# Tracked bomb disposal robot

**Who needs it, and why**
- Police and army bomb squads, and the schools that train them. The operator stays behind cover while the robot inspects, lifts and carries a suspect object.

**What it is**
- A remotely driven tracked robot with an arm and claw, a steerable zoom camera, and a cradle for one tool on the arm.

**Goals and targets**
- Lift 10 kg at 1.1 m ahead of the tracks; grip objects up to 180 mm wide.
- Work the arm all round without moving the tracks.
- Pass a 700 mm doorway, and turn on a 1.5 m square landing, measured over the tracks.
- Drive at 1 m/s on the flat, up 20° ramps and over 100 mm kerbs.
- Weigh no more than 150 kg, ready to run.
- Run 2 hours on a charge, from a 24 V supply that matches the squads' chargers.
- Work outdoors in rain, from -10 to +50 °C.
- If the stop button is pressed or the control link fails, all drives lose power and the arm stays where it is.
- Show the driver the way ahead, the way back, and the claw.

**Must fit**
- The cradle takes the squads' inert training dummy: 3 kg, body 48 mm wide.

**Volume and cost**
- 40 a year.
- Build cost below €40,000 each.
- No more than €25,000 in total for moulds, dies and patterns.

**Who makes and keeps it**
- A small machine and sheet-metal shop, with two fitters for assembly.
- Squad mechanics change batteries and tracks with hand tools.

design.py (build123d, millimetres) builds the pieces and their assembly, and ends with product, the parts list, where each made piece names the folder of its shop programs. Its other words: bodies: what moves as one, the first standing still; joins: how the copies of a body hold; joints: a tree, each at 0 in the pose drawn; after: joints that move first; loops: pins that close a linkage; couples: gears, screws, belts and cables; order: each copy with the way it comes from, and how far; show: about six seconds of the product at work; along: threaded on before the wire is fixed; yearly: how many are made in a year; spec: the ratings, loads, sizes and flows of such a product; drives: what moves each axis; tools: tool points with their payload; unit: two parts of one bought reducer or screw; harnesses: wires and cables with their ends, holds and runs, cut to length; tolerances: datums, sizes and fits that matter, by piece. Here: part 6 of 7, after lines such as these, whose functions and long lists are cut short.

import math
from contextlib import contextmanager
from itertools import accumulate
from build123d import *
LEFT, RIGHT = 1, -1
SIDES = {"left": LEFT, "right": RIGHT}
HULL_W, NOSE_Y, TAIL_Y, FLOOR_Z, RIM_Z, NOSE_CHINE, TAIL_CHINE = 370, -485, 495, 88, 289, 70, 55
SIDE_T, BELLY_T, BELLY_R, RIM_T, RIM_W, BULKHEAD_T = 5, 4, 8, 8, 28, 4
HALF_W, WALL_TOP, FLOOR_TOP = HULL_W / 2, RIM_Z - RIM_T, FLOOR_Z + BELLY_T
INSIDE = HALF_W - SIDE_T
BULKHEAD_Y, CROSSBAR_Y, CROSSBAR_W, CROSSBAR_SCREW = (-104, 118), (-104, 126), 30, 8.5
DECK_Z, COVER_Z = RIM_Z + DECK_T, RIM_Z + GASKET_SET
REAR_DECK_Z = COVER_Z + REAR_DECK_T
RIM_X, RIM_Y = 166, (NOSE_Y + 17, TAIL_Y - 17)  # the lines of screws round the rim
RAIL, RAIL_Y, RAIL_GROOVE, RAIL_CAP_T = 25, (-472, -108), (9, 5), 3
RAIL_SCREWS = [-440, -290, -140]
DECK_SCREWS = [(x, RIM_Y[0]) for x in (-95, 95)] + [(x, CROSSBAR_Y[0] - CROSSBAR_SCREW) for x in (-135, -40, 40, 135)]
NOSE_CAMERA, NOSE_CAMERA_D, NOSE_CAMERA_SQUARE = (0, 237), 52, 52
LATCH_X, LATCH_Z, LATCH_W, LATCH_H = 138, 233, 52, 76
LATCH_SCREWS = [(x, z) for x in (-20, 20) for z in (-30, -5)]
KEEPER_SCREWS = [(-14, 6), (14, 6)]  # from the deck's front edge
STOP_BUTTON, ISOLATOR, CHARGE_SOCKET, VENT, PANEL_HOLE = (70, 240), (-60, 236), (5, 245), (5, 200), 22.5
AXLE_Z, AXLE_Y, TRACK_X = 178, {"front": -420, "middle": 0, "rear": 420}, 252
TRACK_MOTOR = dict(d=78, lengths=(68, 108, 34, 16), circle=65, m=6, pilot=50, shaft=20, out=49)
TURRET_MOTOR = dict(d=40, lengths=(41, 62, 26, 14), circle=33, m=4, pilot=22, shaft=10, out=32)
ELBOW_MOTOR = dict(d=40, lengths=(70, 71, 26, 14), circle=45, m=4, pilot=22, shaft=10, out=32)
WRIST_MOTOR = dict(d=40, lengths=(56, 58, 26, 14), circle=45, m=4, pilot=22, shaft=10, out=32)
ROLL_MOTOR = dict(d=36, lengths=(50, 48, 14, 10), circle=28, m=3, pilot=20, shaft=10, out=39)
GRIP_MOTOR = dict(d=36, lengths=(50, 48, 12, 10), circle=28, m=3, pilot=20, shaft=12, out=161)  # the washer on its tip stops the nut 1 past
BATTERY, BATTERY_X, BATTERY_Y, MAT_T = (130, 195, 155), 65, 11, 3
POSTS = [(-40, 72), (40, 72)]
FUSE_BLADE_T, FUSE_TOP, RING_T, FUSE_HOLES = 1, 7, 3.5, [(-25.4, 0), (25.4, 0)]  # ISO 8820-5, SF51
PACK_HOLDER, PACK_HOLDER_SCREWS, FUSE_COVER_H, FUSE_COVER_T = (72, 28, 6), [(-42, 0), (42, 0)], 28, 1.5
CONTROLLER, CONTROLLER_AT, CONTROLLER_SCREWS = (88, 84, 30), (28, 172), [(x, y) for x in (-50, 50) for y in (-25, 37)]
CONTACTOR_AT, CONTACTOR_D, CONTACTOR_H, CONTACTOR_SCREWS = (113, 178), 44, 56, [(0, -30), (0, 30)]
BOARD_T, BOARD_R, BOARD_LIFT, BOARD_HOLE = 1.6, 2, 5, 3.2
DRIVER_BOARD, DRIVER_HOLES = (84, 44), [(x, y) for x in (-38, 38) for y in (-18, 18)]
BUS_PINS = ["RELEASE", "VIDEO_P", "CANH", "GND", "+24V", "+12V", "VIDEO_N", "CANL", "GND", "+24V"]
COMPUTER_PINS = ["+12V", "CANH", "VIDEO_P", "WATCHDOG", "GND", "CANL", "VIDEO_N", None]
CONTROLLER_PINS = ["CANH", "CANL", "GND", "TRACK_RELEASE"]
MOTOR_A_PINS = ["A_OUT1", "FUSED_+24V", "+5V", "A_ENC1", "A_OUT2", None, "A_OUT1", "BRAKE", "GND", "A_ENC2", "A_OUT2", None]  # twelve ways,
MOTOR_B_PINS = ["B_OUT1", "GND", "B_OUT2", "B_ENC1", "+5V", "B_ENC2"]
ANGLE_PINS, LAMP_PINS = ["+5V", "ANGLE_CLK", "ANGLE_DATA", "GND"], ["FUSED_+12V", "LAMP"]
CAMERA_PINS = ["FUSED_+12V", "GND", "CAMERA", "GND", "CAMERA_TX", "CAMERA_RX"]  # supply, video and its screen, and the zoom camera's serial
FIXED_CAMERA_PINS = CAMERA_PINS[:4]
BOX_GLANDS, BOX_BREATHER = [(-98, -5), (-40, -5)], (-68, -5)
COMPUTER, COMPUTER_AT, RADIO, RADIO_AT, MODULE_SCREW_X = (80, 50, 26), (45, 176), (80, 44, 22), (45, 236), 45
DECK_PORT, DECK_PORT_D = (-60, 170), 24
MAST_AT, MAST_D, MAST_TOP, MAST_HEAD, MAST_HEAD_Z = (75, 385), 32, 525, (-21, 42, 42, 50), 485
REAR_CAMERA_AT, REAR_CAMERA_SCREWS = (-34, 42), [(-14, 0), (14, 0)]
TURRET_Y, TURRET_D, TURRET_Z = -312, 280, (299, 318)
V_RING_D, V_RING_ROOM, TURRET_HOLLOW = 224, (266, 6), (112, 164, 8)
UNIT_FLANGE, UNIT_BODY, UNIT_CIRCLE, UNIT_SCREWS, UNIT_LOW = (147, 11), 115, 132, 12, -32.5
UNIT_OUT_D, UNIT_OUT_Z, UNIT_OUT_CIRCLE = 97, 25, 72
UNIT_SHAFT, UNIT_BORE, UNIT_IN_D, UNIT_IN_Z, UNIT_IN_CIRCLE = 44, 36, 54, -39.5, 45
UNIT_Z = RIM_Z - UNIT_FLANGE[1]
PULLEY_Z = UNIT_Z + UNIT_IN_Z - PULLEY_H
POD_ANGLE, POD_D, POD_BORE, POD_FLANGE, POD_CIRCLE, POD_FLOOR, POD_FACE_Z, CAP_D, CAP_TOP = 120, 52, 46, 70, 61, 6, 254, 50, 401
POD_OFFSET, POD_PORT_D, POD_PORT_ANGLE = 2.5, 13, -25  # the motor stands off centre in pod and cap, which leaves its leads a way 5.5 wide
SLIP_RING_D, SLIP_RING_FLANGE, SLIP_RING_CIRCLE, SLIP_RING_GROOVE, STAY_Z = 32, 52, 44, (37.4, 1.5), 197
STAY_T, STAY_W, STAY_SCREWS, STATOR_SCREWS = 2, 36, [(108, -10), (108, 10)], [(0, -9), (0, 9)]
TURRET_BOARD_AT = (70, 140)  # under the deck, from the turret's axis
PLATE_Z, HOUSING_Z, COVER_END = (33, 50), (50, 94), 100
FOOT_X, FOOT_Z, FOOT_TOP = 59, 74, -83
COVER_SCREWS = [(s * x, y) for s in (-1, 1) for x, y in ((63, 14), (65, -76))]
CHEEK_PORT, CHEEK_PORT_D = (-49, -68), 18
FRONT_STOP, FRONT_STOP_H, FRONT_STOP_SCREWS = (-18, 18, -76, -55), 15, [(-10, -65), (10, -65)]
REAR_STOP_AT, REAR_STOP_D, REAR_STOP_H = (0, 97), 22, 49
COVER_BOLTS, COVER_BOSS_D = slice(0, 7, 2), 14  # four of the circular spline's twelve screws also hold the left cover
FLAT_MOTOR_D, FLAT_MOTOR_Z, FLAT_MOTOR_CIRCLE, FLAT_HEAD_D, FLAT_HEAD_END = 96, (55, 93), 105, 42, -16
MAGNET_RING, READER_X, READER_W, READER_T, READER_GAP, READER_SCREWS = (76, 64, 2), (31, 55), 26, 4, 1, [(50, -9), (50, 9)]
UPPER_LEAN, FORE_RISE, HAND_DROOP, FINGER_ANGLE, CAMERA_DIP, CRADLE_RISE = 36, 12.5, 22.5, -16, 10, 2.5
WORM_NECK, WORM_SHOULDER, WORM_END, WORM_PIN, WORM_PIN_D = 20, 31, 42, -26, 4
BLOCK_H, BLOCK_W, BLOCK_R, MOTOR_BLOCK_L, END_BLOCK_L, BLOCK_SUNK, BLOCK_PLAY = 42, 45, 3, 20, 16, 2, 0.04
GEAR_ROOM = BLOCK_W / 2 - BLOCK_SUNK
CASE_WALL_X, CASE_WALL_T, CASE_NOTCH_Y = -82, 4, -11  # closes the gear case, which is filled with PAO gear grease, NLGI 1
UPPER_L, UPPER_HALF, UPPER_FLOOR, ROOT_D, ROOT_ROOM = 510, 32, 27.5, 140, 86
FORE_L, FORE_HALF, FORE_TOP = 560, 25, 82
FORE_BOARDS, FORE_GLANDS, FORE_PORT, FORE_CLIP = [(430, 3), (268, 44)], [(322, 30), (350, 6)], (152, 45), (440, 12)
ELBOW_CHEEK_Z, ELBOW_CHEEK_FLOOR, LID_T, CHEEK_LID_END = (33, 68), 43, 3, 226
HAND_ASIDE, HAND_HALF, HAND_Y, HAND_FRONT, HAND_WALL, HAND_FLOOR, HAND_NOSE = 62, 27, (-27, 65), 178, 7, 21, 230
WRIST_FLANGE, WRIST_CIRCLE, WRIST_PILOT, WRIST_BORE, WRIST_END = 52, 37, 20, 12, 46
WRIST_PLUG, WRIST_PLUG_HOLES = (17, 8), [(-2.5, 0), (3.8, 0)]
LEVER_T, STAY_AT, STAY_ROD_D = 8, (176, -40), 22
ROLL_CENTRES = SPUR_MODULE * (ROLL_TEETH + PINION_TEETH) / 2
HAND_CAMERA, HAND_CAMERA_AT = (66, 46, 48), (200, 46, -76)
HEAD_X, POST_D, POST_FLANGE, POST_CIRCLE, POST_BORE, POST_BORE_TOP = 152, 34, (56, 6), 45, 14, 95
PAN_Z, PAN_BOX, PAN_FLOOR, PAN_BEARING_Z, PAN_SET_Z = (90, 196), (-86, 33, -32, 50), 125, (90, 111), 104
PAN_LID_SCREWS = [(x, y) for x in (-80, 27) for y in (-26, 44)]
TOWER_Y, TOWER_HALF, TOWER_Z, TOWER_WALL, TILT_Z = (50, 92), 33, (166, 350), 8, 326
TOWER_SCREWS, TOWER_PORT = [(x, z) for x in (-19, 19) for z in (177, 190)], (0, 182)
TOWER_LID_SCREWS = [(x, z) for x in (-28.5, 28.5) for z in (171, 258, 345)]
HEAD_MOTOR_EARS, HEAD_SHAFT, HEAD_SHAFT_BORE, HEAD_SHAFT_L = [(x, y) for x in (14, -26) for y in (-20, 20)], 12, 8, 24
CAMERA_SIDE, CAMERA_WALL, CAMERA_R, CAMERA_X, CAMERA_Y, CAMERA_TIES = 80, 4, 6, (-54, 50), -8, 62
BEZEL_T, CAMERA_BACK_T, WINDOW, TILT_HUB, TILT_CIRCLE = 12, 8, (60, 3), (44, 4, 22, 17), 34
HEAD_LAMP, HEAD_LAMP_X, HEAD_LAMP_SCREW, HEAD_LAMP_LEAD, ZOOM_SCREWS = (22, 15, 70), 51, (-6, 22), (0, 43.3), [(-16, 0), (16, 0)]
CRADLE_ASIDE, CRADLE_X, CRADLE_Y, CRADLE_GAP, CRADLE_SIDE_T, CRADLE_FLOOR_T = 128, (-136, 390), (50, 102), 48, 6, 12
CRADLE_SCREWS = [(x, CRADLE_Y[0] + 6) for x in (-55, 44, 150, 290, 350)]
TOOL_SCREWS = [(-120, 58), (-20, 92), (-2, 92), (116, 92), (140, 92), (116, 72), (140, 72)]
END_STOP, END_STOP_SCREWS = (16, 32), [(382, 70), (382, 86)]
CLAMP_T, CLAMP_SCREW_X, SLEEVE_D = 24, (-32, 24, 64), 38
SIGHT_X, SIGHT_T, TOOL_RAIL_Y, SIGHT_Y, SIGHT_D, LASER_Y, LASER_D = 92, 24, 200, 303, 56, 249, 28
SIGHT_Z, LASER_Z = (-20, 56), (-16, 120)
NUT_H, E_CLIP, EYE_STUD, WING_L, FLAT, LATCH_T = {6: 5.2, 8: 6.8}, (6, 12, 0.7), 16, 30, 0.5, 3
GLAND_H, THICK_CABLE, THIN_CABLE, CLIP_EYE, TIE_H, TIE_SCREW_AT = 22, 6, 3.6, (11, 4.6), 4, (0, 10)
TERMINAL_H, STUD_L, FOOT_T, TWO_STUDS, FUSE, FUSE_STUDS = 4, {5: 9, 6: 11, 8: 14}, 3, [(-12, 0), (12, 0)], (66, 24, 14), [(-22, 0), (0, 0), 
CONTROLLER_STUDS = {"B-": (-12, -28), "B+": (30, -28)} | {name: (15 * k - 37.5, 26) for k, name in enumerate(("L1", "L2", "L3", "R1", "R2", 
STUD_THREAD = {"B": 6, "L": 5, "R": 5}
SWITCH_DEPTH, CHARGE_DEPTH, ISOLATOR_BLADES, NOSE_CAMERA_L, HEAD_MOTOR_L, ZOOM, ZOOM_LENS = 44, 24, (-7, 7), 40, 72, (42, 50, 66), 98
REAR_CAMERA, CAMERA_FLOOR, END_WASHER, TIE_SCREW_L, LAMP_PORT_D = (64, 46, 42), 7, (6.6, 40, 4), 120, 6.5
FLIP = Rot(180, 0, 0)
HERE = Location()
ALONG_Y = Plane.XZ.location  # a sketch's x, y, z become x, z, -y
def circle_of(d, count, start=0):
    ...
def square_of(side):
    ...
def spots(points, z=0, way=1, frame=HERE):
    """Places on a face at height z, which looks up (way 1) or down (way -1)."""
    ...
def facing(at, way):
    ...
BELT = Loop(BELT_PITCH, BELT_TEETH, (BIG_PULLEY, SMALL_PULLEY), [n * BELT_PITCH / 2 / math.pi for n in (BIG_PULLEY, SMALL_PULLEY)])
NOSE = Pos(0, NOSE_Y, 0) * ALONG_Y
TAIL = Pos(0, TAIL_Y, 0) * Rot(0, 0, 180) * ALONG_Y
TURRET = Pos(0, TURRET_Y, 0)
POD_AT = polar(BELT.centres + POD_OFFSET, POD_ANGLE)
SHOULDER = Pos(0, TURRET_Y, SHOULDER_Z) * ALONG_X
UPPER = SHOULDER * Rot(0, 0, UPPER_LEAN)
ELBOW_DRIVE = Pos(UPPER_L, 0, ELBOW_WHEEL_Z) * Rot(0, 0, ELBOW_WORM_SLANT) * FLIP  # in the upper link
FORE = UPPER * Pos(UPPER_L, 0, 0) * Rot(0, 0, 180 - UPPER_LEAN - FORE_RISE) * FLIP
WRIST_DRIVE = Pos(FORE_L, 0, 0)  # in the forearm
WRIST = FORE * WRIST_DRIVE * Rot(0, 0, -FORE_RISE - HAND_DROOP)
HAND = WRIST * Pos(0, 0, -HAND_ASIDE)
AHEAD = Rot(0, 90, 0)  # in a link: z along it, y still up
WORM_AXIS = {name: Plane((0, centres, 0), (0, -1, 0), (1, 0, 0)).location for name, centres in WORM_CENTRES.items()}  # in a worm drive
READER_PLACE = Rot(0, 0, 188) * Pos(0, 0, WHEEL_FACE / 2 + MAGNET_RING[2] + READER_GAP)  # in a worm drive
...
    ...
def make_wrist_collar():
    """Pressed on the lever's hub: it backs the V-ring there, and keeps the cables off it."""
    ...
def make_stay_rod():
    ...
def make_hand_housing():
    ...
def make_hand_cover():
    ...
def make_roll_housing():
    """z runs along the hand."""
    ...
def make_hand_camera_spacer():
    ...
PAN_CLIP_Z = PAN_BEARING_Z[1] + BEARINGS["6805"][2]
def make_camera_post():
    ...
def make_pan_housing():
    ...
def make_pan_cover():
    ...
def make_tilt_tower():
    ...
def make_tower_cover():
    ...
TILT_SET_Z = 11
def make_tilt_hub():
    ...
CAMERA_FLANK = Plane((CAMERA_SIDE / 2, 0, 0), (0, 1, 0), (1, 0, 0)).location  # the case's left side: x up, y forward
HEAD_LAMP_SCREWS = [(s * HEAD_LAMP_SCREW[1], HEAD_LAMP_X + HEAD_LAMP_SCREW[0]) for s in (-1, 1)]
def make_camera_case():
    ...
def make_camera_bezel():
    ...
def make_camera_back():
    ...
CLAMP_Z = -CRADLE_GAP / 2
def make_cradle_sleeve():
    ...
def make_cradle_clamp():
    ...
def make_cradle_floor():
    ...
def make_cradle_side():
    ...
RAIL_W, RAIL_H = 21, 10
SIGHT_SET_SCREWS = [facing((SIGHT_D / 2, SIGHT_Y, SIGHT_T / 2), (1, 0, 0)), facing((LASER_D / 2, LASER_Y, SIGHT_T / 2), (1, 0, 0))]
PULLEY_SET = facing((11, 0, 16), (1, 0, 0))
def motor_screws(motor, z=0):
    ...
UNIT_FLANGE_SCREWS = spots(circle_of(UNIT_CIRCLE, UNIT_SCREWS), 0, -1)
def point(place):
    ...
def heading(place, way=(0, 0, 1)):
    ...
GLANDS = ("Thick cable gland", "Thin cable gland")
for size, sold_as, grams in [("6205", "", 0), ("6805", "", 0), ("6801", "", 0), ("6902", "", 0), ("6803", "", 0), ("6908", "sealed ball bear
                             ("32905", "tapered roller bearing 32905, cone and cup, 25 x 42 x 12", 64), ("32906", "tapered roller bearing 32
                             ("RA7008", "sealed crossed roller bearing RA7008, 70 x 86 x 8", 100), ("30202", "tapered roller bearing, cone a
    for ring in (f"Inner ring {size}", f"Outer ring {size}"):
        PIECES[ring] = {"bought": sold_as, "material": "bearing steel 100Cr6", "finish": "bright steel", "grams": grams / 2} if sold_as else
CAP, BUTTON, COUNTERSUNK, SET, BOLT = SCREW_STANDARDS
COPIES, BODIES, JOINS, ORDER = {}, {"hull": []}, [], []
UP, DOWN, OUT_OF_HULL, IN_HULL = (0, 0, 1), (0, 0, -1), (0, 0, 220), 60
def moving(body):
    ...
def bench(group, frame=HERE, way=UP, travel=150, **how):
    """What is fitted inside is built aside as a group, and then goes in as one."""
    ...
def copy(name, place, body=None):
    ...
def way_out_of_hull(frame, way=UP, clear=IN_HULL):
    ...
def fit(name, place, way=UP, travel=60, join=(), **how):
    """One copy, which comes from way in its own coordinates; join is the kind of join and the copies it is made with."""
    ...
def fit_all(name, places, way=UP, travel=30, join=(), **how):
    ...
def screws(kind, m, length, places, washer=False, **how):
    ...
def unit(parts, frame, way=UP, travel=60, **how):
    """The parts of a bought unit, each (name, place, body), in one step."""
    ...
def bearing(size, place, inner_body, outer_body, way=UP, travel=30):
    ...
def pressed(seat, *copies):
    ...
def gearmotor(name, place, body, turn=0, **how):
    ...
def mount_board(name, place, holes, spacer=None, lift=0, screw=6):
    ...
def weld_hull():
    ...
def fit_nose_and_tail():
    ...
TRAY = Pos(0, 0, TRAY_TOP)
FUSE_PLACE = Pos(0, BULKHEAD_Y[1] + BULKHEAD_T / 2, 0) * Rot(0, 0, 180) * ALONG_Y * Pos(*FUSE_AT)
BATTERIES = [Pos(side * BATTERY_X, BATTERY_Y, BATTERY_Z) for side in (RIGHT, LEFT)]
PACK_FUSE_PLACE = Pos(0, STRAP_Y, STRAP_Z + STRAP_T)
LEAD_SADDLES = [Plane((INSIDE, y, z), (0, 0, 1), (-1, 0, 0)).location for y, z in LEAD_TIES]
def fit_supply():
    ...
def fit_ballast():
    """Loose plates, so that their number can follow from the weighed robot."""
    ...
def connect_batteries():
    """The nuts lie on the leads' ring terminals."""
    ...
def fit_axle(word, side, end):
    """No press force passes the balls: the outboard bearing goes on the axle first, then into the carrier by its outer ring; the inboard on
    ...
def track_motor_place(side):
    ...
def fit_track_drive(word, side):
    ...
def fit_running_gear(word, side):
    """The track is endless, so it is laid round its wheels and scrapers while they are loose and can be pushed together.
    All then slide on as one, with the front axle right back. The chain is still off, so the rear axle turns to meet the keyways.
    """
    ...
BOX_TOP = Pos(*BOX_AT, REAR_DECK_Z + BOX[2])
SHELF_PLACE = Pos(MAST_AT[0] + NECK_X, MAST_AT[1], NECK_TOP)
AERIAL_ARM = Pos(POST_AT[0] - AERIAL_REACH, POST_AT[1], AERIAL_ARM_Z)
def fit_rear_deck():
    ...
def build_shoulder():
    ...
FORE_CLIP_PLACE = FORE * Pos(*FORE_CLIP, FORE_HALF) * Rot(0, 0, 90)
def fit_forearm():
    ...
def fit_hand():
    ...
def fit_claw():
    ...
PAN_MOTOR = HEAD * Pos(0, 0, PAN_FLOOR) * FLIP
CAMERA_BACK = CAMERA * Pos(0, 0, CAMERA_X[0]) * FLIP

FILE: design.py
def fit_camera_head():
    post, tower, flank = fit("Camera post", HEAD), HEAD * TOWER, CAMERA * CAMERA_FLANK
    screws(CAP, 4, 16, spots(POST_SCREWS, POST_FLANGE[1], frame=HEAD))
    with moving("pan head"):
        with bench("pan housing", HEAD):
            housing = fit("Pan housing", HEAD)
            for z, way in zip(PAN_BEARING_Z, (DOWN, UP)):
                inner, outer = bearing("6805", HEAD * Pos(0, 0, z), "forearm", None, way)
                pressed(post, inner)
                pressed(housing, outer)
    fit("Circlip", HEAD * Pos(0, 0, PAN_CLIP_Z), travel=20)
    with moving("pan head"):
        gearmotor("Head", PAN_MOTOR, "forearm", travel=90)
        screws(CAP, 3, 8, spots(HEAD_MOTOR_EARS, -3, -1, PAN_MOTOR))
    screws(SET, 5, 6, [HEAD * facing((HEAD_SHAFT / 2 - FLAT + 6, 0, PAN_SET_Z), (1, 0, 0))])
    with moving("pan head"):
        screws(SET, 8, 10, [HEAD * facing((PAN_BOX[1], 0, PAN_SET_Z), (1, 0, 0))])
        seat = fit("Tilt tower", tower)
        screws(CAP, 4, 16, spots(TOWER_SCREWS, TOWER_Y[0] + TOWER_WALL, frame=tower))
        inner, outer = bearing("6801", tower * Pos(0, TILT_Z, TOWER_Y[0]), "camera", None, DOWN)
        _, shaft = gearmotor("Head", tower * TILT_MOTOR, "camera", -CAMERA_DIP, travel=70)
        pressed(seat, outer)
        pressed(shaft, inner)
        screws(CAP, 3, 8, spots(HEAD_MOTOR_EARS, -3, -1, tower * TILT_MOTOR))
    with moving("camera"):
        with bench("camera", flank, DOWN, 20):
            case = fit("Camera case", CAMERA)
            fit_all("Lamp grommet", spots([HEAD_LAMP_LEAD], 0, -1, flank), path=[(0, 0, 8), (0, -30, 0)], join=("press", case))
            fit("Tilt hub", flank)
            screws(CAP, 3, 8, spots(circle_of(TILT_CIRCLE, 4, 45), TILT_HUB[1], frame=flank))
            fit("Head lamp", flank)
            screws(CAP, 3, 16, spots(HEAD_LAMP_SCREWS, HEAD_LAMP[1] - 3, frame=flank))
            fit("Camera back", CAMERA_BACK)
            fit("Zoom camera", CAMERA * Pos(0, 0, CAMERA_X[0] + 2), travel=120)
            screws(BUTTON, 4, 16, spots(ZOOM_SCREWS, CAMERA_BACK_T, frame=CAMERA_BACK))
            bezel = fit("Camera bezel", CAMERA * Pos(0, 0, CAMERA_X[1]))
            fit("Window", CAMERA * Pos(0, 0, CAMERA_X[1] + 3), join=("glue", bezel))
            fit_all("Tie screw", spots(square_of(CAMERA_TIES), CAMERA_X[1] + BEZEL_T - 4, frame=CAMERA), travel=TIE_SCREW_L)
        screws(SET, 5, 6, [flank * facing((HEAD_SHAFT / 2 - FLAT + 6, 0, TILT_SET_Z), (1, 0, 0))])
    with moving("pan head"):
        for name, place, holes in (("Pan cover", HEAD * Pos(0, 0, PAN_Z[1]), PAN_LID_SCREWS), ("Tower cover", tower * Pos(0, 0, TOWER_Y[1]), TOWER_LID_SCREWS)):
            fit(name, place, travel=30)
            screws(BUTTON, 3, 8, spots(holes, LID_T, frame=place))


SIGHT = CRADLE * AHEAD * Pos(0, 0, SIGHT_X)


def fit_cradle():
    half = CRADLE_GAP / 2
    fit("Cradle sleeve", CRADLE * Pos(0, 0, ELBOW_CHEEK_Z[1] - CRADLE_ASIDE))
    with bench("cradle", CRADLE):
        fit("Cradle clamp", CRADLE * Pos(0, 0, CLAMP_Z))
        fit("Cradle floor", CRADLE, (0, 1, 0))
        screws(CAP, 6, 16, [CRADLE * facing((x, CRADLE_Y[0] + CRADLE_FLOOR_T - 6.5, CLAMP_Z + CLAMP_T / 2), (0, 1, 0)) for x in CLAMP_SCREW_X])
        fit("Cradle end", CRADLE, (0, 1, 0))
        fit("Training tool", CRADLE, travel=90)
        for way in (-1, 1):
            fit("Cradle side", CRADLE * Pos(0, 0, way * (half + CRADLE_SIDE_T / 2) - CRADLE_SIDE_T / 2), (0, 0, way))
            screws(BUTTON, 4, 16, spots(CRADLE_SCREWS + END_STOP_SCREWS + TOOL_SCREWS, way * (half + CRADLE_SIDE_T), way, CRADLE))
        fit("Sight bracket", SIGHT, (0, 1, 0))
        fit("Wing screw", SIGHT * Pos(-RAIL_W / 2 - WING_L, TOOL_RAIL_Y - RAIL_H / 2 + 0.5, SIGHT_T / 2) * Rot(0, -90, 90))
        for name, y, seat in zip(("Sight camera", "Pointer"), (SIGHT_Y, LASER_Y), SIGHT_SET_SCREWS):
            fit(name, SIGHT * Pos(0, y))
            screws(SET, 5, 6, [SIGHT * seat * Pos(0, 0, 6)])
    screws(BOLT, 20, 100, [CRADLE * Pos(0, 0, CLAMP_Z + CLAMP_T)], washer=True)


POD = TURRET * Pos(*POD_AT, POD_FACE_Z) * Rot(0, 0, POD_ANGLE)
TURRET_BOARD = TURRET * Pos(*TURRET_BOARD_AT, RIM_Z - BOARD_LIFT) * FLIP


def build_turret():
    gear, belt, top = TURRET * Pos(0, 0, UNIT_Z), TURRET * Rot(0, 0, POD_ANGLE), TURRET * Pos(0, 0, TURRET_Z[1])
    big, small = Rot(0, 0, POD_ANGLE + 90 - BELT.splay), belt * Pos(BELT.centres, 0, PULLEY_Z) * Rot(0, 0, BELT.small_turn())
    fit("Front deck", Pos(0, 0, RIM_Z))
    unit([("Turret reducer", gear, None), ("Turret reducer output", gear, "turret"), ("Turret reducer input", gear * big, "turret wave generator")], gear, DOWN)
    screws(CAP, 5, 20, [gear * place for place in UNIT_FLANGE_SCREWS])
    with moving("turret wave generator"):
        fit("Turret pulley", TURRET * Pos(0, 0, PULLEY_Z) * big, DOWN)
        screws(CAP, 4, 20, spots(circle_of(UNIT_IN_CIRCLE, 6), PULLEY_Z, -1, TURRET * big))
    with bench("turret motor", POD, DOWN):
        fit("Motor pod", POD)
        gearmotor("Turret", POD * POD_MOTOR * FLIP, "turret motor shaft", -BELT.small_turn(), travel=80)
        screws(CAP, 4, 12, [POD * POD_MOTOR * FLIP * place for place in motor_screws(TURRET_MOTOR, POD_FLOOR)])
        with moving("turret motor shaft"):
            fit("Motor pulley", small, DOWN)
            screws(SET, 5, 6, [small * PULLEY_SET * Pos(0, 0, -FLAT)])
    cap = fit("Motor cap", POD * Pos(0, 0, DECK_Z - POD_FACE_Z), travel=120)
    screws(CAP, 4, 20, spots(circle_of(POD_CIRCLE, 4, 45), DECK_Z + 3 - POD_FACE_Z, frame=POD))
    fit("Rubber cap", POD * Pos(0, 0, CAP_TOP - POD_FACE_Z), join=("press", cap))
    fit("Timing belt", belt * Pos(0, 0, PULLEY_Z + 1), in_place="wound")  # endless: slipped over the pulleys before the pod is drawn outward
    mount_board("Joint driver", TURRET_BOARD, DRIVER_HOLES, "Board spacer", BOARD_LIFT, 12)
    with moving("turret"):
        with bench("turret plate"):
            plate = fit("Turret plate", TURRET * Pos(0, 0, TURRET_Z[0]))
            fit("V ring", TURRET * Pos(0, 0, DECK_Z), DOWN, join=("press", plate))  # stretched on
            fit("Front stop", top)
            screws(CAP, 5, 20, spots(FRONT_STOP_SCREWS, TURRET_Z[0] + TURRET_HOLLOW[2], -1, TURRET))
            fit("Rear stop", top * Pos(*REAR_STOP_AT))
            screws(CAP, 8, 25, spots([REAR_STOP_AT], TURRET_Z[0] + 9, -1, TURRET))
            fit("Buffer", top * Pos(*REAR_STOP_AT, REAR_STOP_H))
        screws(CAP, 5, 16, spots(circle_of(UNIT_OUT_CIRCLE, UNIT_SCREWS), -8, frame=top))
        fit("Slip ring seal", top * Pos(0, 0, -SLIP_RING_GROOVE[1] / 2))
        unit([("Slip ring rotor", top, None), ("Slip ring stator", top, "hull")], top, travel=140)
        screws(CAP, 3, 8, spots(circle_of(SLIP_RING_CIRCLE, 3), 3, frame=top))
        fit_all("Foot shim", [top * Rot(0, 0, turn) for turn in (-90, 90)])
        with bench("shoulder"):
            build_shoulder()
        screws(CAP, 10, 25, spots([(x, y) for x in (-FOOT_Z, FOOT_Z) for y in (-FOOT_X, FOOT_X)], TURRET_Z[0] + 11, -1, TURRET))
        for name, turn, holes in (("Reducer cover", 0, COVER_SCREWS[1::2]), ("Shoulder cover", 180, COVER_SCREWS)):
            cover = SHOULDER * Rot(0, turn, 0) * Pos(0, 0, HOUSING_Z[1])
            fit(name, cover)
            screws(BUTTON, 4, 16, spots(holes, COVER_T, frame=cover))
        screws(CAP, 6, 35, spots(SPLINE_SCREWS[COVER_BOLTS], HOUSING_Z[1] + 1, frame=SHOULDER))
    fit("Slip ring stay", TURRET, DOWN)
    screws(CAP, 4, 10, spots(STAY_SCREWS, RIM_Z - STAY_T, -1, TURRET), washer=True)
    screws(CAP, 3, 8, spots(STATOR_SCREWS, STAY_Z - STAY_T, -1, TURRET))


def fit_front_deck():
    with bench("front deck"):
        build_turret()
    screws(BUTTON, 6, 16, spots(DECK_SCREWS, DECK_Z))
    for side in SIDES.values():
        rail, keeper, latch = Pos(side * RIM_X, 0, DECK_Z + RAIL / 2), Pos(side * LATCH_X, NOSE_Y, DECK_Z), NOSE * Pos(side * LATCH_X, LATCH_Z)
        cap = rail * Pos(0, RAIL_Y[0], 0) * ALONG_Y
        fit("Deck rail", rail)
        screws(CAP, 6, 35, spots([(0, y) for y in RAIL_SCREWS], RAIL / 2 - 5, frame=rail))
        fit("Rail cap", cap)
        screws(BUTTON, 6, 16, [cap * Pos(0, 0, RAIL_CAP_T)])
        fit("Latch keeper", keeper, (0, -1, 0))
        screws(BUTTON, 4, 10, spots(KEEPER_SCREWS, LATCH_T, frame=keeper))
        fit("Toggle latch", latch)
        screws(BUTTON, 4, 8, spots(LATCH_SCREWS, LATCH_T, frame=latch))


def assemble():
    weld_hull()
    fit_nose_and_tail()
    for word, side in SIDES.items():
        for end in AXLE_Y:
            fit_axle(word, side, end)
    fit_supply()
    for word, side in SIDES.items():
        fit_track_drive(word, side)
    fit_ballast()
    for word, side in SIDES.items():
        fit_running_gear(word, side)
    connect_batteries()
    fit_rear_deck()
    fit_front_deck()
    with moving("forearm"):
        fit_forearm()
    with moving("hand"):
        fit_hand()
    with moving("claw"):
        fit_claw()
    with moving("forearm"):
        fit_camera_head()
        fit_cradle()


assemble()


# ======== Wiring ========
# Rails: 25.6 V from two packs, joined in series by two leads to the 125 A pack fuse on their strap, through the isolator to the fuse block, in 25 mm2.
#   Drive rail: 100 A fuse and contactor to the track controller, in 16 mm2; its 10 A auxiliary output is the arm's +24V.
#     Rated 2 x 27 + 8 = 62 A; at the tracks' peak torque 116 A, for 10 s. The computer slows the arm's axes so that together they take 8 A at most.
#   +12V, 5 A: 7.5 A fuse and the power board's converter, for computer, radio, cameras and lamps. Each joint driver makes its own +5V,
#     and has resettable fuses for its brake (0.5 A) and for its camera and lamp (1.1 A).
#   Charging, 6 A: from the socket in the tail through the 7.5 A fuse, with the isolator on.
# Stop: the stop button and the computer's watchdog lie in series with the coils of the contactor and of the power board's relay. The relay alone feeds
#   the arm's brakes (RELEASE) and the track controller's safe-stop input and brakes (TRACK_RELEASE), so motors that generate cannot hold a brake off.
# Track controller: both track motors, their brakes and encoders. The bus (+24V, +12V, RELEASE, CAN, video) runs through the joint drivers in turn.
#   CAN and balanced video are twisted pairs; the arm's cameras reach their drivers by 75 ohm coaxial leads.
#   The zoom camera's lead, which the pan twists, is instead a torsion-rated core in a spiral screen.
#   CAN is terminated on the power board, video in the computer; at the far end, both by the two solder jumpers that are closed on the hand's driver.
#   turret:   J3 turret motor, brake and encoder; J5 the slip ring's encoder; J6 drive camera
#   shoulder: J3 shoulder motor, brake and encoder; J5 angle reader; J7 cheek lamps
#   elbow:    J3 elbow motor, brake and encoder; J5 angle reader
#   head:     J4 tilt motor; J6 zoom camera, with zoom and focus by its serial line (VISCA); J7 head lamp
#   wrist:    J3 wrist motor, brake and encoder; J4 pan motor; J5 angle reader; J6 sight camera; J7 pointer
#   hand:     J3 roll motor, brake and encoder, and the grip motor's brake; J5 the roll's absolute count; J4 grip motor and encoder; J6 claw camera
# The bridge behind each J4 limits its current to 2 A, which AWG26 and the plugs bear. Pan and tilt give their output shaft's absolute angle as pulse width on ENC1.

HARNESSES = []
DRIVERS = {name: f"Joint driver-{n}" for n, name in enumerate(("turret", "elbow", "shoulder", "wrist", "head", "hand"), 1)} | {"power": "Power board-1"}
COLOURS = {"+24V": "red", "GND": "black", "+12V": "orange", "+5V": "pink", "CANH": "yellow", "CANL": "green", "BRAKE": "violet", "RELEASE": "violet", "N": "blue", "OUT1": "brown", "OUT2": "blue", "ENC2": "grey", "DATA": "grey"}
PAIRS, PAIR_D, COAX_D = [("CANH", "CANL"), ("VIDEO_P", "VIDEO_N")], 1.4, 1.2
X, Y, Z = Vector(1, 0, 0), Vector(0, 1, 0), Vector(0, 0, 1)


def socket(board, ref, **words):
    return {"board": DRIVERS[board], "ref": ref, **words}


def end(on, frame, at, out, row, by="lead", **words):
    return {"on": on, "by": by, "at": point(frame * Pos(at)), "out": heading(frame, out), "row": heading(frame, row), **words}


def ring(on, frame, stud_at, z, out, m=6):
    return end(on, frame, (*stud_at, z + TERMINAL_H), out, Z, f"ring M{m}")


def via(frame, *points):
    return [point(frame * Pos(at)) for at in points]


def hold(frame, at, along, **words):
    return {"at": point(frame * Pos(at)), "along": heading(frame, along), **words}


def tie(carrier, frame, at, up, along, d, **words):
    """A tie mount, glued to the carrier as soon as that is in place, for a bundle d across."""
    place = frame * Plane(at, Vector(along).cross(up), up).location
    mount = copy("Tie mount", place, next(body for body, copies in BODIES.items() if carrier in copies))
    JOINS.append([mount, carrier, "glue"])
    in_hull = any(carrier in join and "weld" in join for join in JOINS)
    after, way = ("Rim-1", {"path": way_out_of_hull(place)}) if in_hull else (carrier, {"from": heading(place), "travel": 10})
    for steps in [ORDER, *[step["steps"] for step in ORDER if "steps" in step]]:
        for k in [k for k, step in enumerate(steps) if after in step.get("put", ())]:
            steps.insert(k + 1, {"put": [mount], **way})
    return hold(place, (0, 0, TIE_H + d / 2), Y, tie=mount, **words)


def colour_of(net):
    return COLOURS.get(net.split("_")[-1], "white")


def loom(a, b, nets, awg=28, amps=0.3):
    """Wires from pin to pin of two ends; those that carry power have this size."""
    wires = []
    for pin, net in enumerate(nets, 1):
        if net:
            power = "OUT" in net or net.endswith(("+24V", "+12V", "GND")) and "+5V" not in nets
            size, load = (awg, amps) if power else (26, 0.9) if "RELEASE" in net else (28, 0.2)
            wires.append([net, f"{a}.{pin}", f"{b}.{pin}", f"AWG{size} silicone {colour_of(net)}", load])
    return wires


def cores(nets, pins):
    return [[nets[pin - 1], str(pin), str(pin), colour_of(nets[pin - 1]), 0.2] for pin in pins]


def cable(a, b, nets, d):
    return {"kind": f"{len(nets)}x0.14 screened cable", "d": d, "from": a, "to": b, "cores": cores(nets, range(1, len(nets) + 1))}


def paired(nets, awg, amps):
    """The wires and the twisted pairs from end a to end b."""
    return {"wires": loom("a", "b", [None if any(net in pair for pair in PAIRS) else net for net in nets], awg, amps),
            "cables": [{"kind": "2x0.08 twisted pair robot cable", "d": PAIR_D, "from": "a", "to": "b", "cores": cores(nets, [nets.index(net) + 1 for net in pair])} for pair in PAIRS]}


def camera_wires(a, b, nets=FIXED_CAMERA_PINS):
    return loom(a, b, [*nets[:2], None, None, *nets[4:]], 26)


def coax(a, b, kind="coax"):
    return {"kind": kind, "d": COAX_D, "from": a, "to": b, "cores": cores(CAMERA_PINS, (3, 4))}


def harness(name, after, ends, holds, runs, wires=(), cables=()):
    HARNESSES.append({"name": name, "after": after, "ends": ends, "holds": holds, "runs": runs, "wires": list(wires), "cables": list(cables)})


def link(name, after, way, wires=(), cables=(), **words):
    """A harness of one run from end a to end b: way lists ends and holds, each followed by the free length and the points to the next."""
    a, *holds, b = [item for item in way if isinstance(item, dict)]
    names = iter(["a", *[f"hold {k + 1}" for k in range(len(holds))], "b"])
    run = [next(names) if isinstance(item, dict) else item for item in way]
    harness(name, after, {"a": a, "b": b}, {f"hold {k + 1}": item for k, item in enumerate(holds)}, [{"via": run, **words}], wires, cables)


def heavy(net, colour, mm2=25, amps=65):
    return [[net, "a.1", "b.1", f"{mm2} mm2 silicone {colour}", amps]]


def wire_supply():
    controller, contactor, laid = TRAY * Pos(*CONTROLLER_AT), TRAY * Pos(*CONTACTOR_AT), "Chain-2"

    def post(n, pole, out):
        return ring(f"Battery-{n}", BATTERIES[n - 1], POSTS[pole == "+"], BATTERY[2], out)

    def blade(k):
        return end("Isolator-1", TAIL * Pos(*ISOLATOR), (ISOLATOR_BLADES[k] + 2 * k - 1, 0, -SWITCH_DEPTH - 9), -Z, X * (2 * k - 1), "ring M6")

    def fuse(k, out):
        return ring("Fuse holder-1", FUSE_PLACE, FUSE_STUDS[k], FUSE[2], out)

    def pole(k, out):
        return ring("Contactor-1", contactor, TWO_STUDS[k], CONTACTOR_H, out)

    def stud_of(name, out):
        return ring("Track controller-1", controller, CONTROLLER_STUDS[name], CONTROLLER[2], out, STUD_THREAD[name[0]])

    def port(at, out, by):
        return end("Track controller-1", controller, (*at, 18), out, out.cross(Z), by, keyed="label")

    def along_the_side(first):
        near, far = [hold(LEAD_SADDLES[k], (0, 0, TIE_H + 5.5), Y, tie=f"Tie saddle-{k + 1}") for k in (first, first + 1)]
        return near, 116, far

    for n, side, sign, net in ((1, RIGHT, "+", "LINK_IN"), (2, LEFT, "-", "LINK_OUT")):  # slack loops: the packs can shift without loading the fuse
        holder = ring("Pack fuse holder-1", PACK_FUSE_PLACE, FUSE_HOLES[n - 1], PACK_HOLDER[2] + FUSE_BLADE_T, X * side, 8)
        link(f"Pack link {n}", laid, [post(n, sign, X * side), 125, *via(HERE, (side * 80, 47, 268)), holder], heavy(net, "red"))
    link("Battery plus", laid, [post(2, "+", Y), 155, *via(HERE, (110, 130, 258)), *along_the_side(0), 160, *via(HERE, (125, 385, 262)), blade(0)], heavy("PACK", "red"))
    link("Fuse feed", laid, [fuse(0, -X), 190, *via(HERE, (120, 155, 228)), *along_the_side(2), 185, *via(HERE, (130, 368, 250), (70, 385, 232)), blade(1)], heavy("FEED", "red"))
    link("Contactor feed", laid, [fuse(1, -Y), 120, *via(HERE, (20, 155, 178), (55, 174, 173)), pole(0, -X)], heavy("FUSED", "red", 16, 62))
    link("Drive rail", laid, [pole(1, -Y), 84, *via(HERE, (112, 140, 162)), stud_of("B+", X)], heavy("DRIVE", "red", 16, 62))
    link("Battery minus", laid, [post(1, "-", Y), 105, *via(HERE, (-102, 125, 256)), tie("Bulkhead-2", HERE, (-85, BULKHEAD_Y[1] + BULKHEAD_T / 2, 195), Y, X / 2 - Z, 9), 115, stud_of("B-", -X)], heavy("GND", "black"))
    for n, (word, side) in enumerate(SIDES.items(), 1):
        motor, can = f"Track gearmotor-{n}", Pos(track_motor_place(side).position) * Rot({LEFT: -60, RIGHT: 35}[side], 0, 0)
        phases, encoder = [(-side * behind, -TRACK_MOTOR["d"] / 2 + sunk, 0) for behind, sunk in ((160, 0.5), (218, 1.5))]
        for k, colour in enumerate(("brown", "blue", "yellow"), 1):
            name = f"{word[0].upper()}{k}"
            link(f"{word.title()} motor lead {k}", laid, [end(motor, can * Pos(12 * k - 24, 0), phases, -Y, X), 93 + side * 4, stud_of(name, Y)], heavy(name, colour, 6, 30))
        link(f"{word.title()} brake and encoder", laid, [end(motor, can, encoder, -Y, X), 120 + side * 5, port((-side * 28, CONTROLLER[1] / 2), Y, "Micro-Fit 2x3")],
             loom("a", "b", ["+24V", "BRAKE", "+5V", "GND", "ENC1", "ENC2"]))
    harness("Power board feed", laid, {"board": socket("power", "J1"), "fuse": fuse(2, -Y), "aux": port((-CONTROLLER[0] / 2, 6), -X, "Mini-Fit 2x2")}, {},
            [["board", 80, "fuse"], ["board", 90, *via(HERE, (-56, 168, 156), (-58, 178, 136)), "aux"]],
            [[net, f"board.{pin}", other, f"AWG18 silicone {COLOURS.get(net, 'red')}", amps] for pin, (net, other, amps) in enumerate([("BATTERY", "fuse.1", 4.5), ("GND", "aux.2", 6), ("+24V", "aux.3", 8), ("GND", "aux.4", 6)], 1)])
    harness("Charging", laid, {"socket": end("Charge socket-1", TAIL, (*CHARGE_SOCKET, -CHARGE_DEPTH), -Z, X, "screw", pitch=8), "fuse": ring("Fuse holder-1", FUSE_PLACE, FUSE_STUDS[2], FUSE[2] + 2, X),
                               "minus": ring("Battery-1", BATTERIES[0], POSTS[0], BATTERY[2] + 2, X + Y)},
            {"floor": tie("Belly-1", HERE, (-140, 290, FLOOR_TOP), Z, -Y, 4), "wall": tie("Right hull side-1", HERE, (-INSIDE, 170, 190), X, Z, 4)},
            [["socket", 300, *via(HERE, (-40, 410, 190), (-110, 365, 125)), "floor", 180, *via(HERE, (-168, 205, 125)), "wall", 180, *via(HERE, (-140, 176, 228), (-75, 150, 222)), "fuse"],
             ["wall", 210, *via(HERE, (-150, 172, 250), (-80, 135, 260)), "minus"]],
            [["BATTERY", "socket.1", "fuse.1", "AWG18 silicone red", 6], ["GND", "socket.2", "minus.1", "AWG18 silicone black", 6]])
    link("Controller CAN", laid, [socket("power", "J4"), 36, port((-CONTROLLER[0] / 2, 26), -X, "JST GH 4")], loom("a", "b", CONTROLLER_PINS), cover="twisted")
    link("Contactor coil", laid, [socket("power", "J6"), 115, *via(HERE, (-40, 195, 150)), tie("Track controller-1", controller, (0, 0, CONTROLLER[2]), Z, X, 2), 70,
                                  end("Contactor-1", contactor, (-CONTACTOR_D / 2, 0, 38), -X, Y)], loom("a", "b", ["COIL_HIGH", "COIL_LOW"]))
    link("Stop button", laid, [socket("power", "J5"), 130, *via(HERE, (-95, 220, 145)), tie("Belly-1", HERE, (-118, 290, FLOOR_TOP), Z, Y, 2), 240, *via(HERE, (-90, 390, 160)),
                               end("Stop button-1", TAIL, (*STOP_BUTTON, -SWITCH_DEPTH), -Z, X, "screw", pitch=8)], loom("a", "b", ["STOP_IN", "COIL_HIGH"]))


def wire_rear_deck():
    computer, radio = Pos(COMPUTER_AT[0] - COMPUTER[0] / 2, COMPUTER_AT[1], REAR_DECK_Z), Pos(RADIO_AT[0] - RADIO[0] / 2, RADIO_AT[1], REAR_DECK_Z)
    glands = [hold(BOX_TOP, (*at, GLAND_H / 3), Z, by=f"{name}-1") for name, at in zip(GLANDS, BOX_GLANDS)]
    link("Computer", "Radio-1", [end("Computer-1", computer, (0, -16, 14), -X, Y, "Micro-Fit 2x4"), 290, *via(HERE, (*DECK_PORT, RIM_Z), (-110, 200, 230)), socket("power", "J3", after="@rear deck")],
         **paired(COMPUTER_PINS, 20, 2), cover="braid")
    link("Radio", "Radio-1", [end("Computer-1", computer, (0, 16, 14), -X, Y, "JST GH 6"), 60, *via(computer, (-24, 31, 13)), end("Radio-1", radio, (0, -13, 12), -X, Y, "JST GH 6")],
         loom("a", "b", ["+12V", "GND", "TX+", "TX-", "RX+", "RX-"], 26, 0.7), cover="twisted")
    link("Antenna", "Radio-1", [end("Radio-1", radio, (0, 12, 12), -X, Y, "SMA", fitted_in_place=True), 145, *via(HERE, (-70, 232, 308)), glands[0], 375, *via(HERE, (-112, 240, 408), (-160, 360, 385), (-212, 440, 385)),
                                end("Antenna-1", AERIAL_ARM, (0, 0, 0), -Z, X, "SMA", fitted_in_place=True)], cables=[{"kind": "coax", "d": 5, "from": "a", "to": "b"}])
    link("Rear camera", "Radio-1", [end("Computer-1", computer, (0, 0, 17), -X, Y, "JST GH 4", fitted_in_place=True), 80, glands[1], 275, *via(HERE, (-25, 235, 402), (35, 345, 372)),
                                    hold(HERE, (MAST_AT[0] - MAST_D / 2 - 2, MAST_AT[1], 425), Z, tie="Mast-1"), 222, *via(HERE, (46, 379, 448), (42, 358, 510), (44, 346, 585)),
                                    end("Rear camera-1", SHELF_PLACE * Pos(*REAR_CAMERA_AT), (-22, -REAR_CAMERA[1] / 2, 28), -Y, X, "M5 4", after="Rear camera-1")], cables=[cable("a", "b", FIXED_CAMERA_PINS, THIN_CABLE)])


def motor_lead(joint, drive, motor):
    return end(f"{joint.title()} gearmotor-1", drive * WORM_AXIS[joint], (0, 0, -WORM_SHOULDER - MOTOR_BLOCK_L - sum(motor["lengths"])), -Z, X)


def reader_lead(n, drive):
    return end(f"Angle reader-{n}", drive * READER_PLACE, (READER_X[1], 0, READER_T / 2), X, Y)


def through_the_case(limb, drive, way):
    notch = (drive * Pos(CASE_WALL_X + CASE_WALL_T / 2, CASE_NOTCH_Y)).position
    return via(limb, (notch.X, notch.Y, 2 * way))

def wire_turret():
    bus, top, laid = paired(BUS_PINS, 20, 4), TURRET * Pos(0, 0, TURRET_Z[1]), "Slip ring stay-1"

    def stator_lead(turn):
        return end("Slip ring stator-1", TURRET * Rot(0, 0, turn), (SLIP_RING_D / 2, 0, STAY_Z + 10), X, Y)

    link("Hull bus", "Chain-2", [socket("power", "J2"), 265, *via(HERE, (-120, 152, 210), (-140, 118, 248)), tie("Right hull side-1", HERE, (-INSIDE, 10, 250), X, -Y, 6), 205,
                                 *via(HERE, (-140, -104, 248)), tie("Bulkhead-1", HERE, (-80, BULKHEAD_Y[0] - BULKHEAD_T / 2, 210), -Y, X, 6), 185, *via(HERE, (10, -150, 200)), socket("turret", "J1")], **bus, cover="braid")
    link("Drive camera", "Chain-2", [end("Drive camera-1", NOSE, (*NOSE_CAMERA, -NOSE_CAMERA_L), -Z, X), 245, *via(HERE, (80, -405, 240)), tie("Left hull side-1", HERE, (INSIDE, -310, 245), -X, Y, 4), 270,
                                     *via(HERE, (130, -170, 210)), socket("turret", "J6")], cables=[cable("a", "b", FIXED_CAMERA_PINS, THIN_CABLE)])
    link("Slip ring feed", laid, [socket("turret", "J2"), 200, *via(HERE, (85, -205, 215)), stator_lead(55)], **bus)
    link("Turret angle", laid, [socket("turret", "J5"), 195, *via(HERE, (35, -200, 215)), stator_lead(95)], loom("a", "b", ANGLE_PINS))
    side_of_motor, flank = POD * POD_MOTOR * Rot(0, 0, POD_PORT_ANGLE), TURRET_MOTOR["d"] / 2
    link("Turret motor", "Turret gearmotor-1", [socket("turret", "J3", fitted_in_place=True, after=laid), 140, *via(HERE, (35, -165, 232)),
                                                tie("Bulkhead-1", HERE, (-25, BULKHEAD_Y[0] - BULKHEAD_T / 2, 250), -Y, -X, 4.2, after=laid), 205, *via(POD * POD_PORT, (0, 0, 0)),
                                                *via(side_of_motor, (flank + 2.6, 0, 30), (flank + 2.6, 0, 120)), end("Turret gearmotor-1", side_of_motor, (flank - 1.5, 0, sum(TURRET_MOTOR["lengths"]) - 4), X - Z * 2, Y)],
         loom("a", "b", MOTOR_A_PINS, 24, 1.7), cover="sleeve")
    port, laid = (CHEEK_PORT[0] - 1, CHEEK_PORT[1] - 3), "@shoulder"
    link("Shoulder feed", laid, [end("Slip ring rotor-1", top, (0, -8, 3), Z, X), 150, *via(SHOULDER, (-28, -90, -8), (*port, -34), (*port, -72), (-44, -76, -86)), socket("shoulder", "J1")], **bus, cover="braid")
    link("Shoulder motor", laid, [socket("shoulder", "J3"), 60, *via(SHOULDER, (-16, -82, -87)), end("Shoulder gearmotor-1", SHOULDER * Rot(0, 0, -100), (FLAT_MOTOR_D / 2, 0, -86), X, Y)], loom("a", "b", MOTOR_A_PINS, 20, 4.2))
    link("Shoulder angle", laid, [socket("shoulder", "J5"), 55, *via(SHOULDER, (-10, -58, -74)), end("Angle reader-2", SHOULDER * SHOULDER_READER, (READER_X[1] - 2, 0, READER_T), Z, Y)], loom("a", "b", ANGLE_PINS))
    left, right = [end(f"Cheek lamp-{n}", SHOULDER * lamp_place(side), (*LAMP_LEAD, 0), -Z, Y) for n, side in enumerate(SIDES.values(), 1)]
    plug, jack = [end("Shoulder motor housing-1", SHOULDER, (-50, -60, -62), out, Y, "PicoBlade 2", mates=mate, fitted_in_place=True) for out, mate in ((Z, "Right cheek lamp.jack"), (-Z, "Left cheek lamp.b"))]
    link("Left cheek lamp", laid, [left, 105, *via(SHOULDER, (-56, -48, 42), (-50, -66, 40), (-48, -78, 27), (-48, -98, 20)), tie("Turret plate-1", top, (0, -48, 0), Z, -X, 2.6), 78,
                                   *via(SHOULDER, (-50, -99, -21), (-54, -80, -30), (-54, -70, -38)), plug], loom("a", "b", LAMP_PINS), cover="sleeve")
    harness("Right cheek lamp", laid, {"board": socket("shoulder", "J7", fitted_in_place=True), "lamp": right, "jack": jack}, {},
            [["lamp", 120, *via(SHOULDER, (-56, -48, -42), (-52, -60, -45), (-42, -60, -58), (-30, -58, -76), (-8, -62, -79)), "board"], ["jack", 85, *via(SHOULDER, (-35, -58, -84), (-8, -62, -82)), "board"]],
            loom("board", "lamp", LAMP_PINS) + loom("board", "jack", LAMP_PINS))


def wire_arm():
    bus, laid, wrist_drive = paired(BUS_PINS, 20, 4), "@elbow gear", FORE * WRIST_DRIVE
    link("Shoulder bus", laid, [socket("elbow", "J1"), 105, *via(UPPER, (138, 0, 10)), tie("Right link shell-1", UPPER, (64, 0, -13.5), Z, -X, 6), 125, *via(SHOULDER, (20, 26, -4), (2, 26, -22), (0, 26, -40)),
                                tie("Right cheek plate-1", SHOULDER * SHOULDER_READER, (-47.5, 0, -1.5), Z, -X, 6), 205, *via(SHOULDER, (6, 54, -68), (38, 38, -80), (53, 0, -80), (50, -45, -84), (42, -68, -87)),
                                socket("shoulder", "J2", fitted_in_place=True, after="@shoulder")], **bus, cover="twisted")
    link("Elbow motor", laid, [socket("elbow", "J3"), 125, *via(UPPER, (200, 20, 12), (240, 14, 0)), motor_lead("elbow", UPPER * ELBOW_DRIVE, ELBOW_MOTOR)], loom("a", "b", MOTOR_A_PINS, 22, 3.2))
    link("Elbow angle", laid, [socket("elbow", "J5"), 215, *via(UPPER, (195, -5, 2), (240, 30, -8)), tie("Right link shell-1", UPPER, (350, 28, -UPPER_FLOOR), Z, X, 2.5), 134,
                               *through_the_case(UPPER, ELBOW_DRIVE, -1), reader_lead(1, UPPER * ELBOW_DRIVE)], loom("a", "b", ANGLE_PINS), cover="twisted")
    plug_at, floor = (112, 16, -ELBOW_CHEEK_FLOOR - 9), -ELBOW_CHEEK_FLOOR
    link("Elbow bus", laid, [socket("elbow", "J2"), 195, *via(UPPER, (250, 0, 20)), tie("Left link shell-1", UPPER, (400, 0, UPPER_FLOOR), -Z, X, 6), 205, *via(UPPER, (UPPER_L - 20, 0, 23), (UPPER_L, 0, 38)), *via(FORE, (20, 4, -57)),
                             tie("Left elbow cheek-1", FORE, (66, 14, floor), -Z, X, 6), 40, end("Left elbow cheek-1", FORE, plug_at, -X, Y, "Micro-Fit 2x5", mates="Forearm feed.a", fitted_in_place=True, after="@right elbow cheek")], **bus)
    laid = "@right forearm shell"
    link("Forearm feed", laid, [end("Left elbow cheek-1", FORE, plug_at, X, Y, "Micro-Fit 2x5", mates="Elbow bus.b", after="@right elbow cheek"), 168, *via(FORE, (*FORE_PORT, -40), (*FORE_PORT, -22), (172, 44, -5), (215, 44, -15)), socket("head", "J1")], **bus)
    link("Forearm bus", "Cable clip-1", [socket("head", "J2"), 120, *via(FORE, (320, 34, -15), (375, 8, -14)), socket("wrist", "J1")], **bus)
    link("Wrist motor", laid, [socket("wrist", "J3"), 182, *via(FORE, (390, -14, -14), (335, 0, -4), (322, 44, -4)), motor_lead("wrist", wrist_drive, WRIST_MOTOR)], loom("a", "b", MOTOR_A_PINS, 24, 1.3))
    link("Wrist angle", "Cable clip-1", [socket("wrist", "J5"), 130, *via(FORE, (430, 10, -8), (455, -14, -4)), *through_the_case(FORE, WRIST_DRIVE, 1), reader_lead(3, wrist_drive)], loom("a", "b", ANGLE_PINS))


def wire_hand_and_head():
    glands, laid = [hold(FORE, (*at, FORE_HALF + GLAND_H / 3), Z, by=f"{name}-2") for name, at in zip(GLANDS, FORE_GLANDS)], "Cable clip-1"
    harness("Wrist bus", laid, {"a": socket("wrist", "J2"), "b": socket("hand", "J1", fitted_in_place=True, after="@roll head")},
            {"gland": glands[0], "clip": hold(FORE_CLIP_PLACE, (CLIP_EYE[0], 0, CLIP_EYE[1]), -Y, by="Cable clip-1")},
            [["a", 185, *via(FORE, (445, 10, -15), (380, 22, -8), (335, 28, -2)), "gland"], {"via": ["gland", 160, *via(FORE, (345, 29, 68), (400, 25, 42)), "clip"], "cover": "sleeve"},
             {"via": ["clip", 335, *via(FORE, (495, 15, 55), (535, 5, 84)), *via(WRIST, (*WRIST_PLUG_HOLES[0], WRIST_END)), *via(HAND, (-2, -2, 20), (-2, -8, -5), (12, -16, -19)), "b"], "cover": "sleeve"}], **paired(BUS_PINS, 22, 1.5))
    roll, grip = [HAND_FRONT - HAND_WALL - sum(motor["lengths"]) for motor in (ROLL_MOTOR, GRIP_MOTOR)]
    harness("Roll motor", "@roll head", {"a": socket("hand", "J3"), "b": end("Roll gearmotor-1", HAND, (roll, ROLL_CENTRES, -12), -X, Y), "brake": end("Grip gearmotor-1", HAND, (grip, -9, -12), -X, Y)}, {},
            [["a", 52, "b"], ["a", 28, "brake"]],  # one output frees both brakes, as the lead screw turns with the claw
            loom("a", "b", MOTOR_A_PINS, 26, 0.9) + [[net, f"a.{MOTOR_A_PINS.index(net) + 1}", f"brake.{pin}", f"AWG28 silicone {colour_of(net)}", 0.1] for pin, net in enumerate(("FUSED_+24V", "BRAKE"), 1)])
    link("Roll angle", "@roll head", [socket("hand", "J5"), 62, end("Roll gearmotor-1", HAND, (roll + 5, ROLL_CENTRES - ROLL_MOTOR["d"] / 2 + 1.5, 0), -Y, X)], loom("a", "b", ANGLE_PINS))
    link("Grip motor", "@roll head", [socket("hand", "J4"), 54, end("Grip gearmotor-1", HAND, (grip, 0, -12), -X, Y)], loom("a", "b", MOTOR_B_PINS, 24, 1.7))
    (x, y, z), lever = HAND_CAMERA_AT, Vector(STAY_AT)
    link("Claw camera", "Claw camera-1", [socket("hand", "J6"), 290, *via(HAND, (2, 12, -16), (-12, 6, -4), (0, 3, 25)), *via(WRIST, (*WRIST_PLUG_HOLES[1], WRIST_END), (26, -6, 74)), hold(WRIST, lever * 0.55 + Z * (WRIST_END + 2), lever, tie="Wrist lever-1"), 130,
                                          *via(WRIST, (160, -62, 42)), hold(WRIST, lever - Y * (STAY_ROD_D / 2 + 2), -Z, tie="Stay rod-1"), 195, *via(HAND, (178, -56, 0), (180, -35, -60)),
                                          end("Claw camera-1", HAND, (x - 20, y - HAND_CAMERA[1] / 2, z), -Y, X)], camera_wires("a", "b"), [coax("a", "b")], cover="sleeve")
    harness("Sight", laid, {"video": socket("wrist", "J6"), "switch": socket("wrist", "J7"), "camera": end("Sight camera-1", SIGHT, (0, SIGHT_Y, SIGHT_Z[0]), -Z, X, "M5 4", fitted_in_place=True),
                            "pointer": end("Pointer-1", SIGHT, (0, LASER_Y, LASER_Z[0]), -Z, X, "M5 3", fitted_in_place=True)},
            {"join": hold(FORE, (400, 27, -2), -X), "gland": glands[1], "cradle": tie("Cradle side-1", CRADLE, (70, 86, -CRADLE_GAP / 2 - CRADLE_SIDE_T), -Z, Y, 4), "fork": hold(CRADLE, (32, 215, -22), Y)},
            [["video", 32, "join"], ["switch", 41, "join"], {"via": ["join", 75, "gland", 155, *via(FORE, (345, 25, 80)), "cradle", 145, "fork"], "cover": "sleeve"},
             {"via": ["fork", 55, "pointer"], "cover": "sleeve"}, {"via": ["fork", 135, *via(CRADLE, (22, 250, 15), (20, 290, 22)), "camera"], "cover": "sleeve"}],
            camera_wires("video", "camera") + loom("switch", "pointer", LAMP_PINS, 26), [coax("video", "camera")])
    tower, flank = HEAD * TOWER, CAMERA * CAMERA_FLANK
    units = {"pan": (socket("wrist", "J4"), end("Head gearmotor-1", PAN_MOTOR, (-62, 4, -23.5), -Z, X, "JST PA 6", fitted_in_place=True, after="Tilt tower-1")),
             "tilt": (socket("head", "J4"), end("Head gearmotor-2", tower * TILT_MOTOR, (-HEAD_MOTOR_L, 4, -12), -X, Y, "JST PA 6", fitted_in_place=True, after="@camera")),
             "zoom": (socket("head", "J6"), end("Zoom camera-1", CAMERA, (12, ZOOM[1] / 2, -30), Y, Z, "solder")),
             "lamp": (socket("head", "J7"), end("Head lamp-1", flank, (*HEAD_LAMP_LEAD, 0), -Z, X, "solder"))}
    harness("Camera head", laid, {f"{name} {word}": item for name, ends in units.items() for word, item in zip(("driver", "unit"), ends)},
            {"forearm": tie("Right forearm shell-1", FORE, (180, 54, GEAR_ROOM), -Z, -X, 5), "pan": tie("Pan housing-1", HEAD, (PAN_BOX[1] - 4, 10, 182), -X, Y, 5), "tower": tie("Tilt tower-1", tower, (0, 214, TOWER_Y[0] + TOWER_WALL), Z, Y, 4),
             "case": tie("Camera case-1", flank, (18, 0, -CAMERA_WALL), -Z, X, 2.5)},
            [{"via": ["pan driver", 330, *via(FORE, (400, -8, -17), (300, 4, -14), (215, 20, -10), (203, 52, -4)), "forearm"], "cover": "twisted"},
             *[[f"{name} driver", length, *via(FORE, (205, 58, -8)), "forearm"] for name, length in (("tilt", 136), ("zoom", 102), ("lamp", 112))],
             ["forearm", 266, *via(HEAD, (4, -4, -26), (0, 0, 0), (0, 0, 100), (0, 0, 160)), "pan", 97, *via(HEAD, (8, 34, 182), (0, 55, 182), (0, 70, 197)), "tower"],
             ["pan", 135, *via(HEAD, (5, 30, 186), (-52, 12, 176)), "pan unit"], ["tower", 40, "tilt unit"],
             ["tower", 197, *via(tower, (8, 248, 84), (2, 310, 87), (0, TILT_Z, 78), (0, TILT_Z, 36)), "case"], ["case", 50, *via(CAMERA, (24, 32, -14)), "zoom unit"], ["case", 75, *via(flank, (30, 14, -12), (12, 36, -15)), "lamp unit"]],
            [*loom("pan driver", "pan unit", MOTOR_B_PINS, 26, 0.5), *loom("tilt driver", "tilt unit", MOTOR_B_PINS, 26, 0.5), *camera_wires("zoom driver", "zoom unit", CAMERA_PINS),
             *loom("lamp driver", "lamp unit", LAMP_PINS)], [coax("zoom driver", "zoom unit", "1x0.05 screened robot cable")])


for wire_up in (wire_supply, wire_rear_deck, wire_turret, wire_arm, wire_hand_and_head):
    wire_up()


def placed(name, piece):
    return [place * piece for place in COPIES[name]]


if __name__ == "__main__":
    assembly = Compound(children=[
        *placed("Belly", make_belly()),  # Belly
        *placed("Left hull side", make_left_hull_side()),  # Left hull side
        *placed("Right hull side", make_right_hull_side()),  # Right hull side
        *placed("Bulkhead", make_bulkhead()),  # Bulkhead
        *placed("Battery pan", make_battery_pan()),  # Battery pan
        *placed("Battery hatch", make_battery_hatch()),  # Battery hatch
        *placed("Rear deck", make_rear_deck()),  # Rear deck
        *placed("Battery strap", make_battery_strap()),  # Battery strap
        *placed("Electronics tray", make_electronics_tray()),  # Electronics tray
        *placed("Slip ring stay", make_slip_ring_stay()),  # Slip ring stay
        *placed("Rail cap", make_rail_cap()),  # Rail cap
        *placed("Camera shelf", make_camera_shelf()),  # Camera shelf
        *placed("Elbow cover", make_elbow_cover()),  # Elbow cover
        *placed("Hand cover", make_hand_cover()),  # Hand cover
        *placed("Pan cover", make_pan_cover()),  # Pan cover
        *placed("Tower cover", make_tower_cover()),  # Tower cover
        *placed("Service cover", make_service_cover()),  # Service cover
        *placed("Rim", make_rim()),  # Rim
        *placed("Floor boss", make_floor_boss()),  # Floor boss
        *placed("Slider cup", make_slider_cup()),  # Slider cup
        *placed("Front deck", make_front_deck()),  # Front deck
        *placed("Deck rail", make_deck_rail()),  # Deck rail
        *placed("Axle carrier", make_axle_carrier()),  # Axle carrier
        *placed("Sliding carrier", make_sliding_carrier()),  # Sliding carrier
        *placed("Wheel", make_wheel()),  # Wheel
        *placed("Drive wheel", make_drive_wheel()),  # Drive wheel
        *placed("Hub liner", make_hub_liner()),  # Hub liner
        *placed("Jack block", make_jack_block()),  # Jack block
        *placed("Scraper bracket", make_scraper_bracket()),  # Scraper bracket
        *placed("Radio box", make_radio_box()),  # Radio box
        *placed("Carry block", make_carry_block()),  # Carry block
        *placed("Carry bar", make_carry_bar()),  # Carry bar
        *placed("Mast", make_mast()),  # Mast
        *placed("Mast head", make_mast_head()),  # Mast head
        *placed("Mast neck", make_mast_neck()),  # Mast neck
        *placed("Antenna post", make_antenna_post()),  # Antenna post
        *placed("Antenna arm", make_antenna_arm()),  # Antenna arm
        *placed("Turret plate", make_turret_plate()),  # Turret plate
        *placed("Front stop", make_front_stop()),  # Front stop
        *placed("Rear stop", make_rear_stop()),  # Rear stop
        *placed("Clamp ring", make_clamp_ring()),  # Clamp ring
        *placed("Motor cap", make_motor_cap()),  # Motor cap
        *placed("Left cheek plate", make_left_cheek_plate()),  # Left cheek plate
        *placed("Right cheek plate", make_right_cheek_plate()),  # Right cheek plate
        *placed("Reducer housing", make_reducer_housing()),  # Reducer housing
        *placed("Shoulder motor housing", make_shoulder_motor_housing()),  # Shoulder motor housing
        *placed("Shoulder cover", make_shoulder_cover()),  # Shoulder cover
        *placed("Reducer cover", make_reducer_cover()),  # Reducer cover
        *placed("Foot shim", make_foot_shim()),  # Foot shim
        *placed("Left link shell", make_left_link_shell()),  # Left link shell
        *placed("Right link shell", make_right_link_shell()),  # Right link shell
        *placed("Left forearm shell", make_left_forearm_shell()),  # Left forearm shell
        *placed("Right forearm shell", make_right_forearm_shell()),  # Right forearm shell
        *placed("Wrist lever", make_wrist_lever()),  # Wrist lever
        *placed("Wrist collar", make_wrist_collar()),  # Wrist collar
        *placed("Stay rod", make_stay_rod()),  # Stay rod
        *placed("Hand housing", make_hand_housing()),  # Hand housing
        *placed("Roll housing", make_roll_housing()),  # Roll housing
        *placed("Hand camera spacer", make_hand_camera_spacer()),  # Hand camera spacer
        *placed("Camera post", make_camera_post()),  # Camera post
        *placed("Pan housing", make_pan_housing()),  # Pan housing
        *placed("Tilt tower", make_tilt_tower()),  # Tilt tower
        *placed("Tilt hub", make_tilt_hub()),  # Tilt hub
        *placed("Camera case", make_camera_case()),  # Camera case
        *placed("Camera bezel", make_camera_bezel()),  # Camera bezel
        *placed("Camera back", make_camera_back()),  # Camera back
        *placed("Cradle sleeve", make_cradle_sleeve()),  # Cradle sleeve
        *placed("Cradle clamp", make_cradle_clamp()),  # Cradle clamp
        *placed("Cradle floor", make_cradle_floor()),  # Cradle floor
        *placed("Cradle side", make_cradle_side()),  # Cradle side
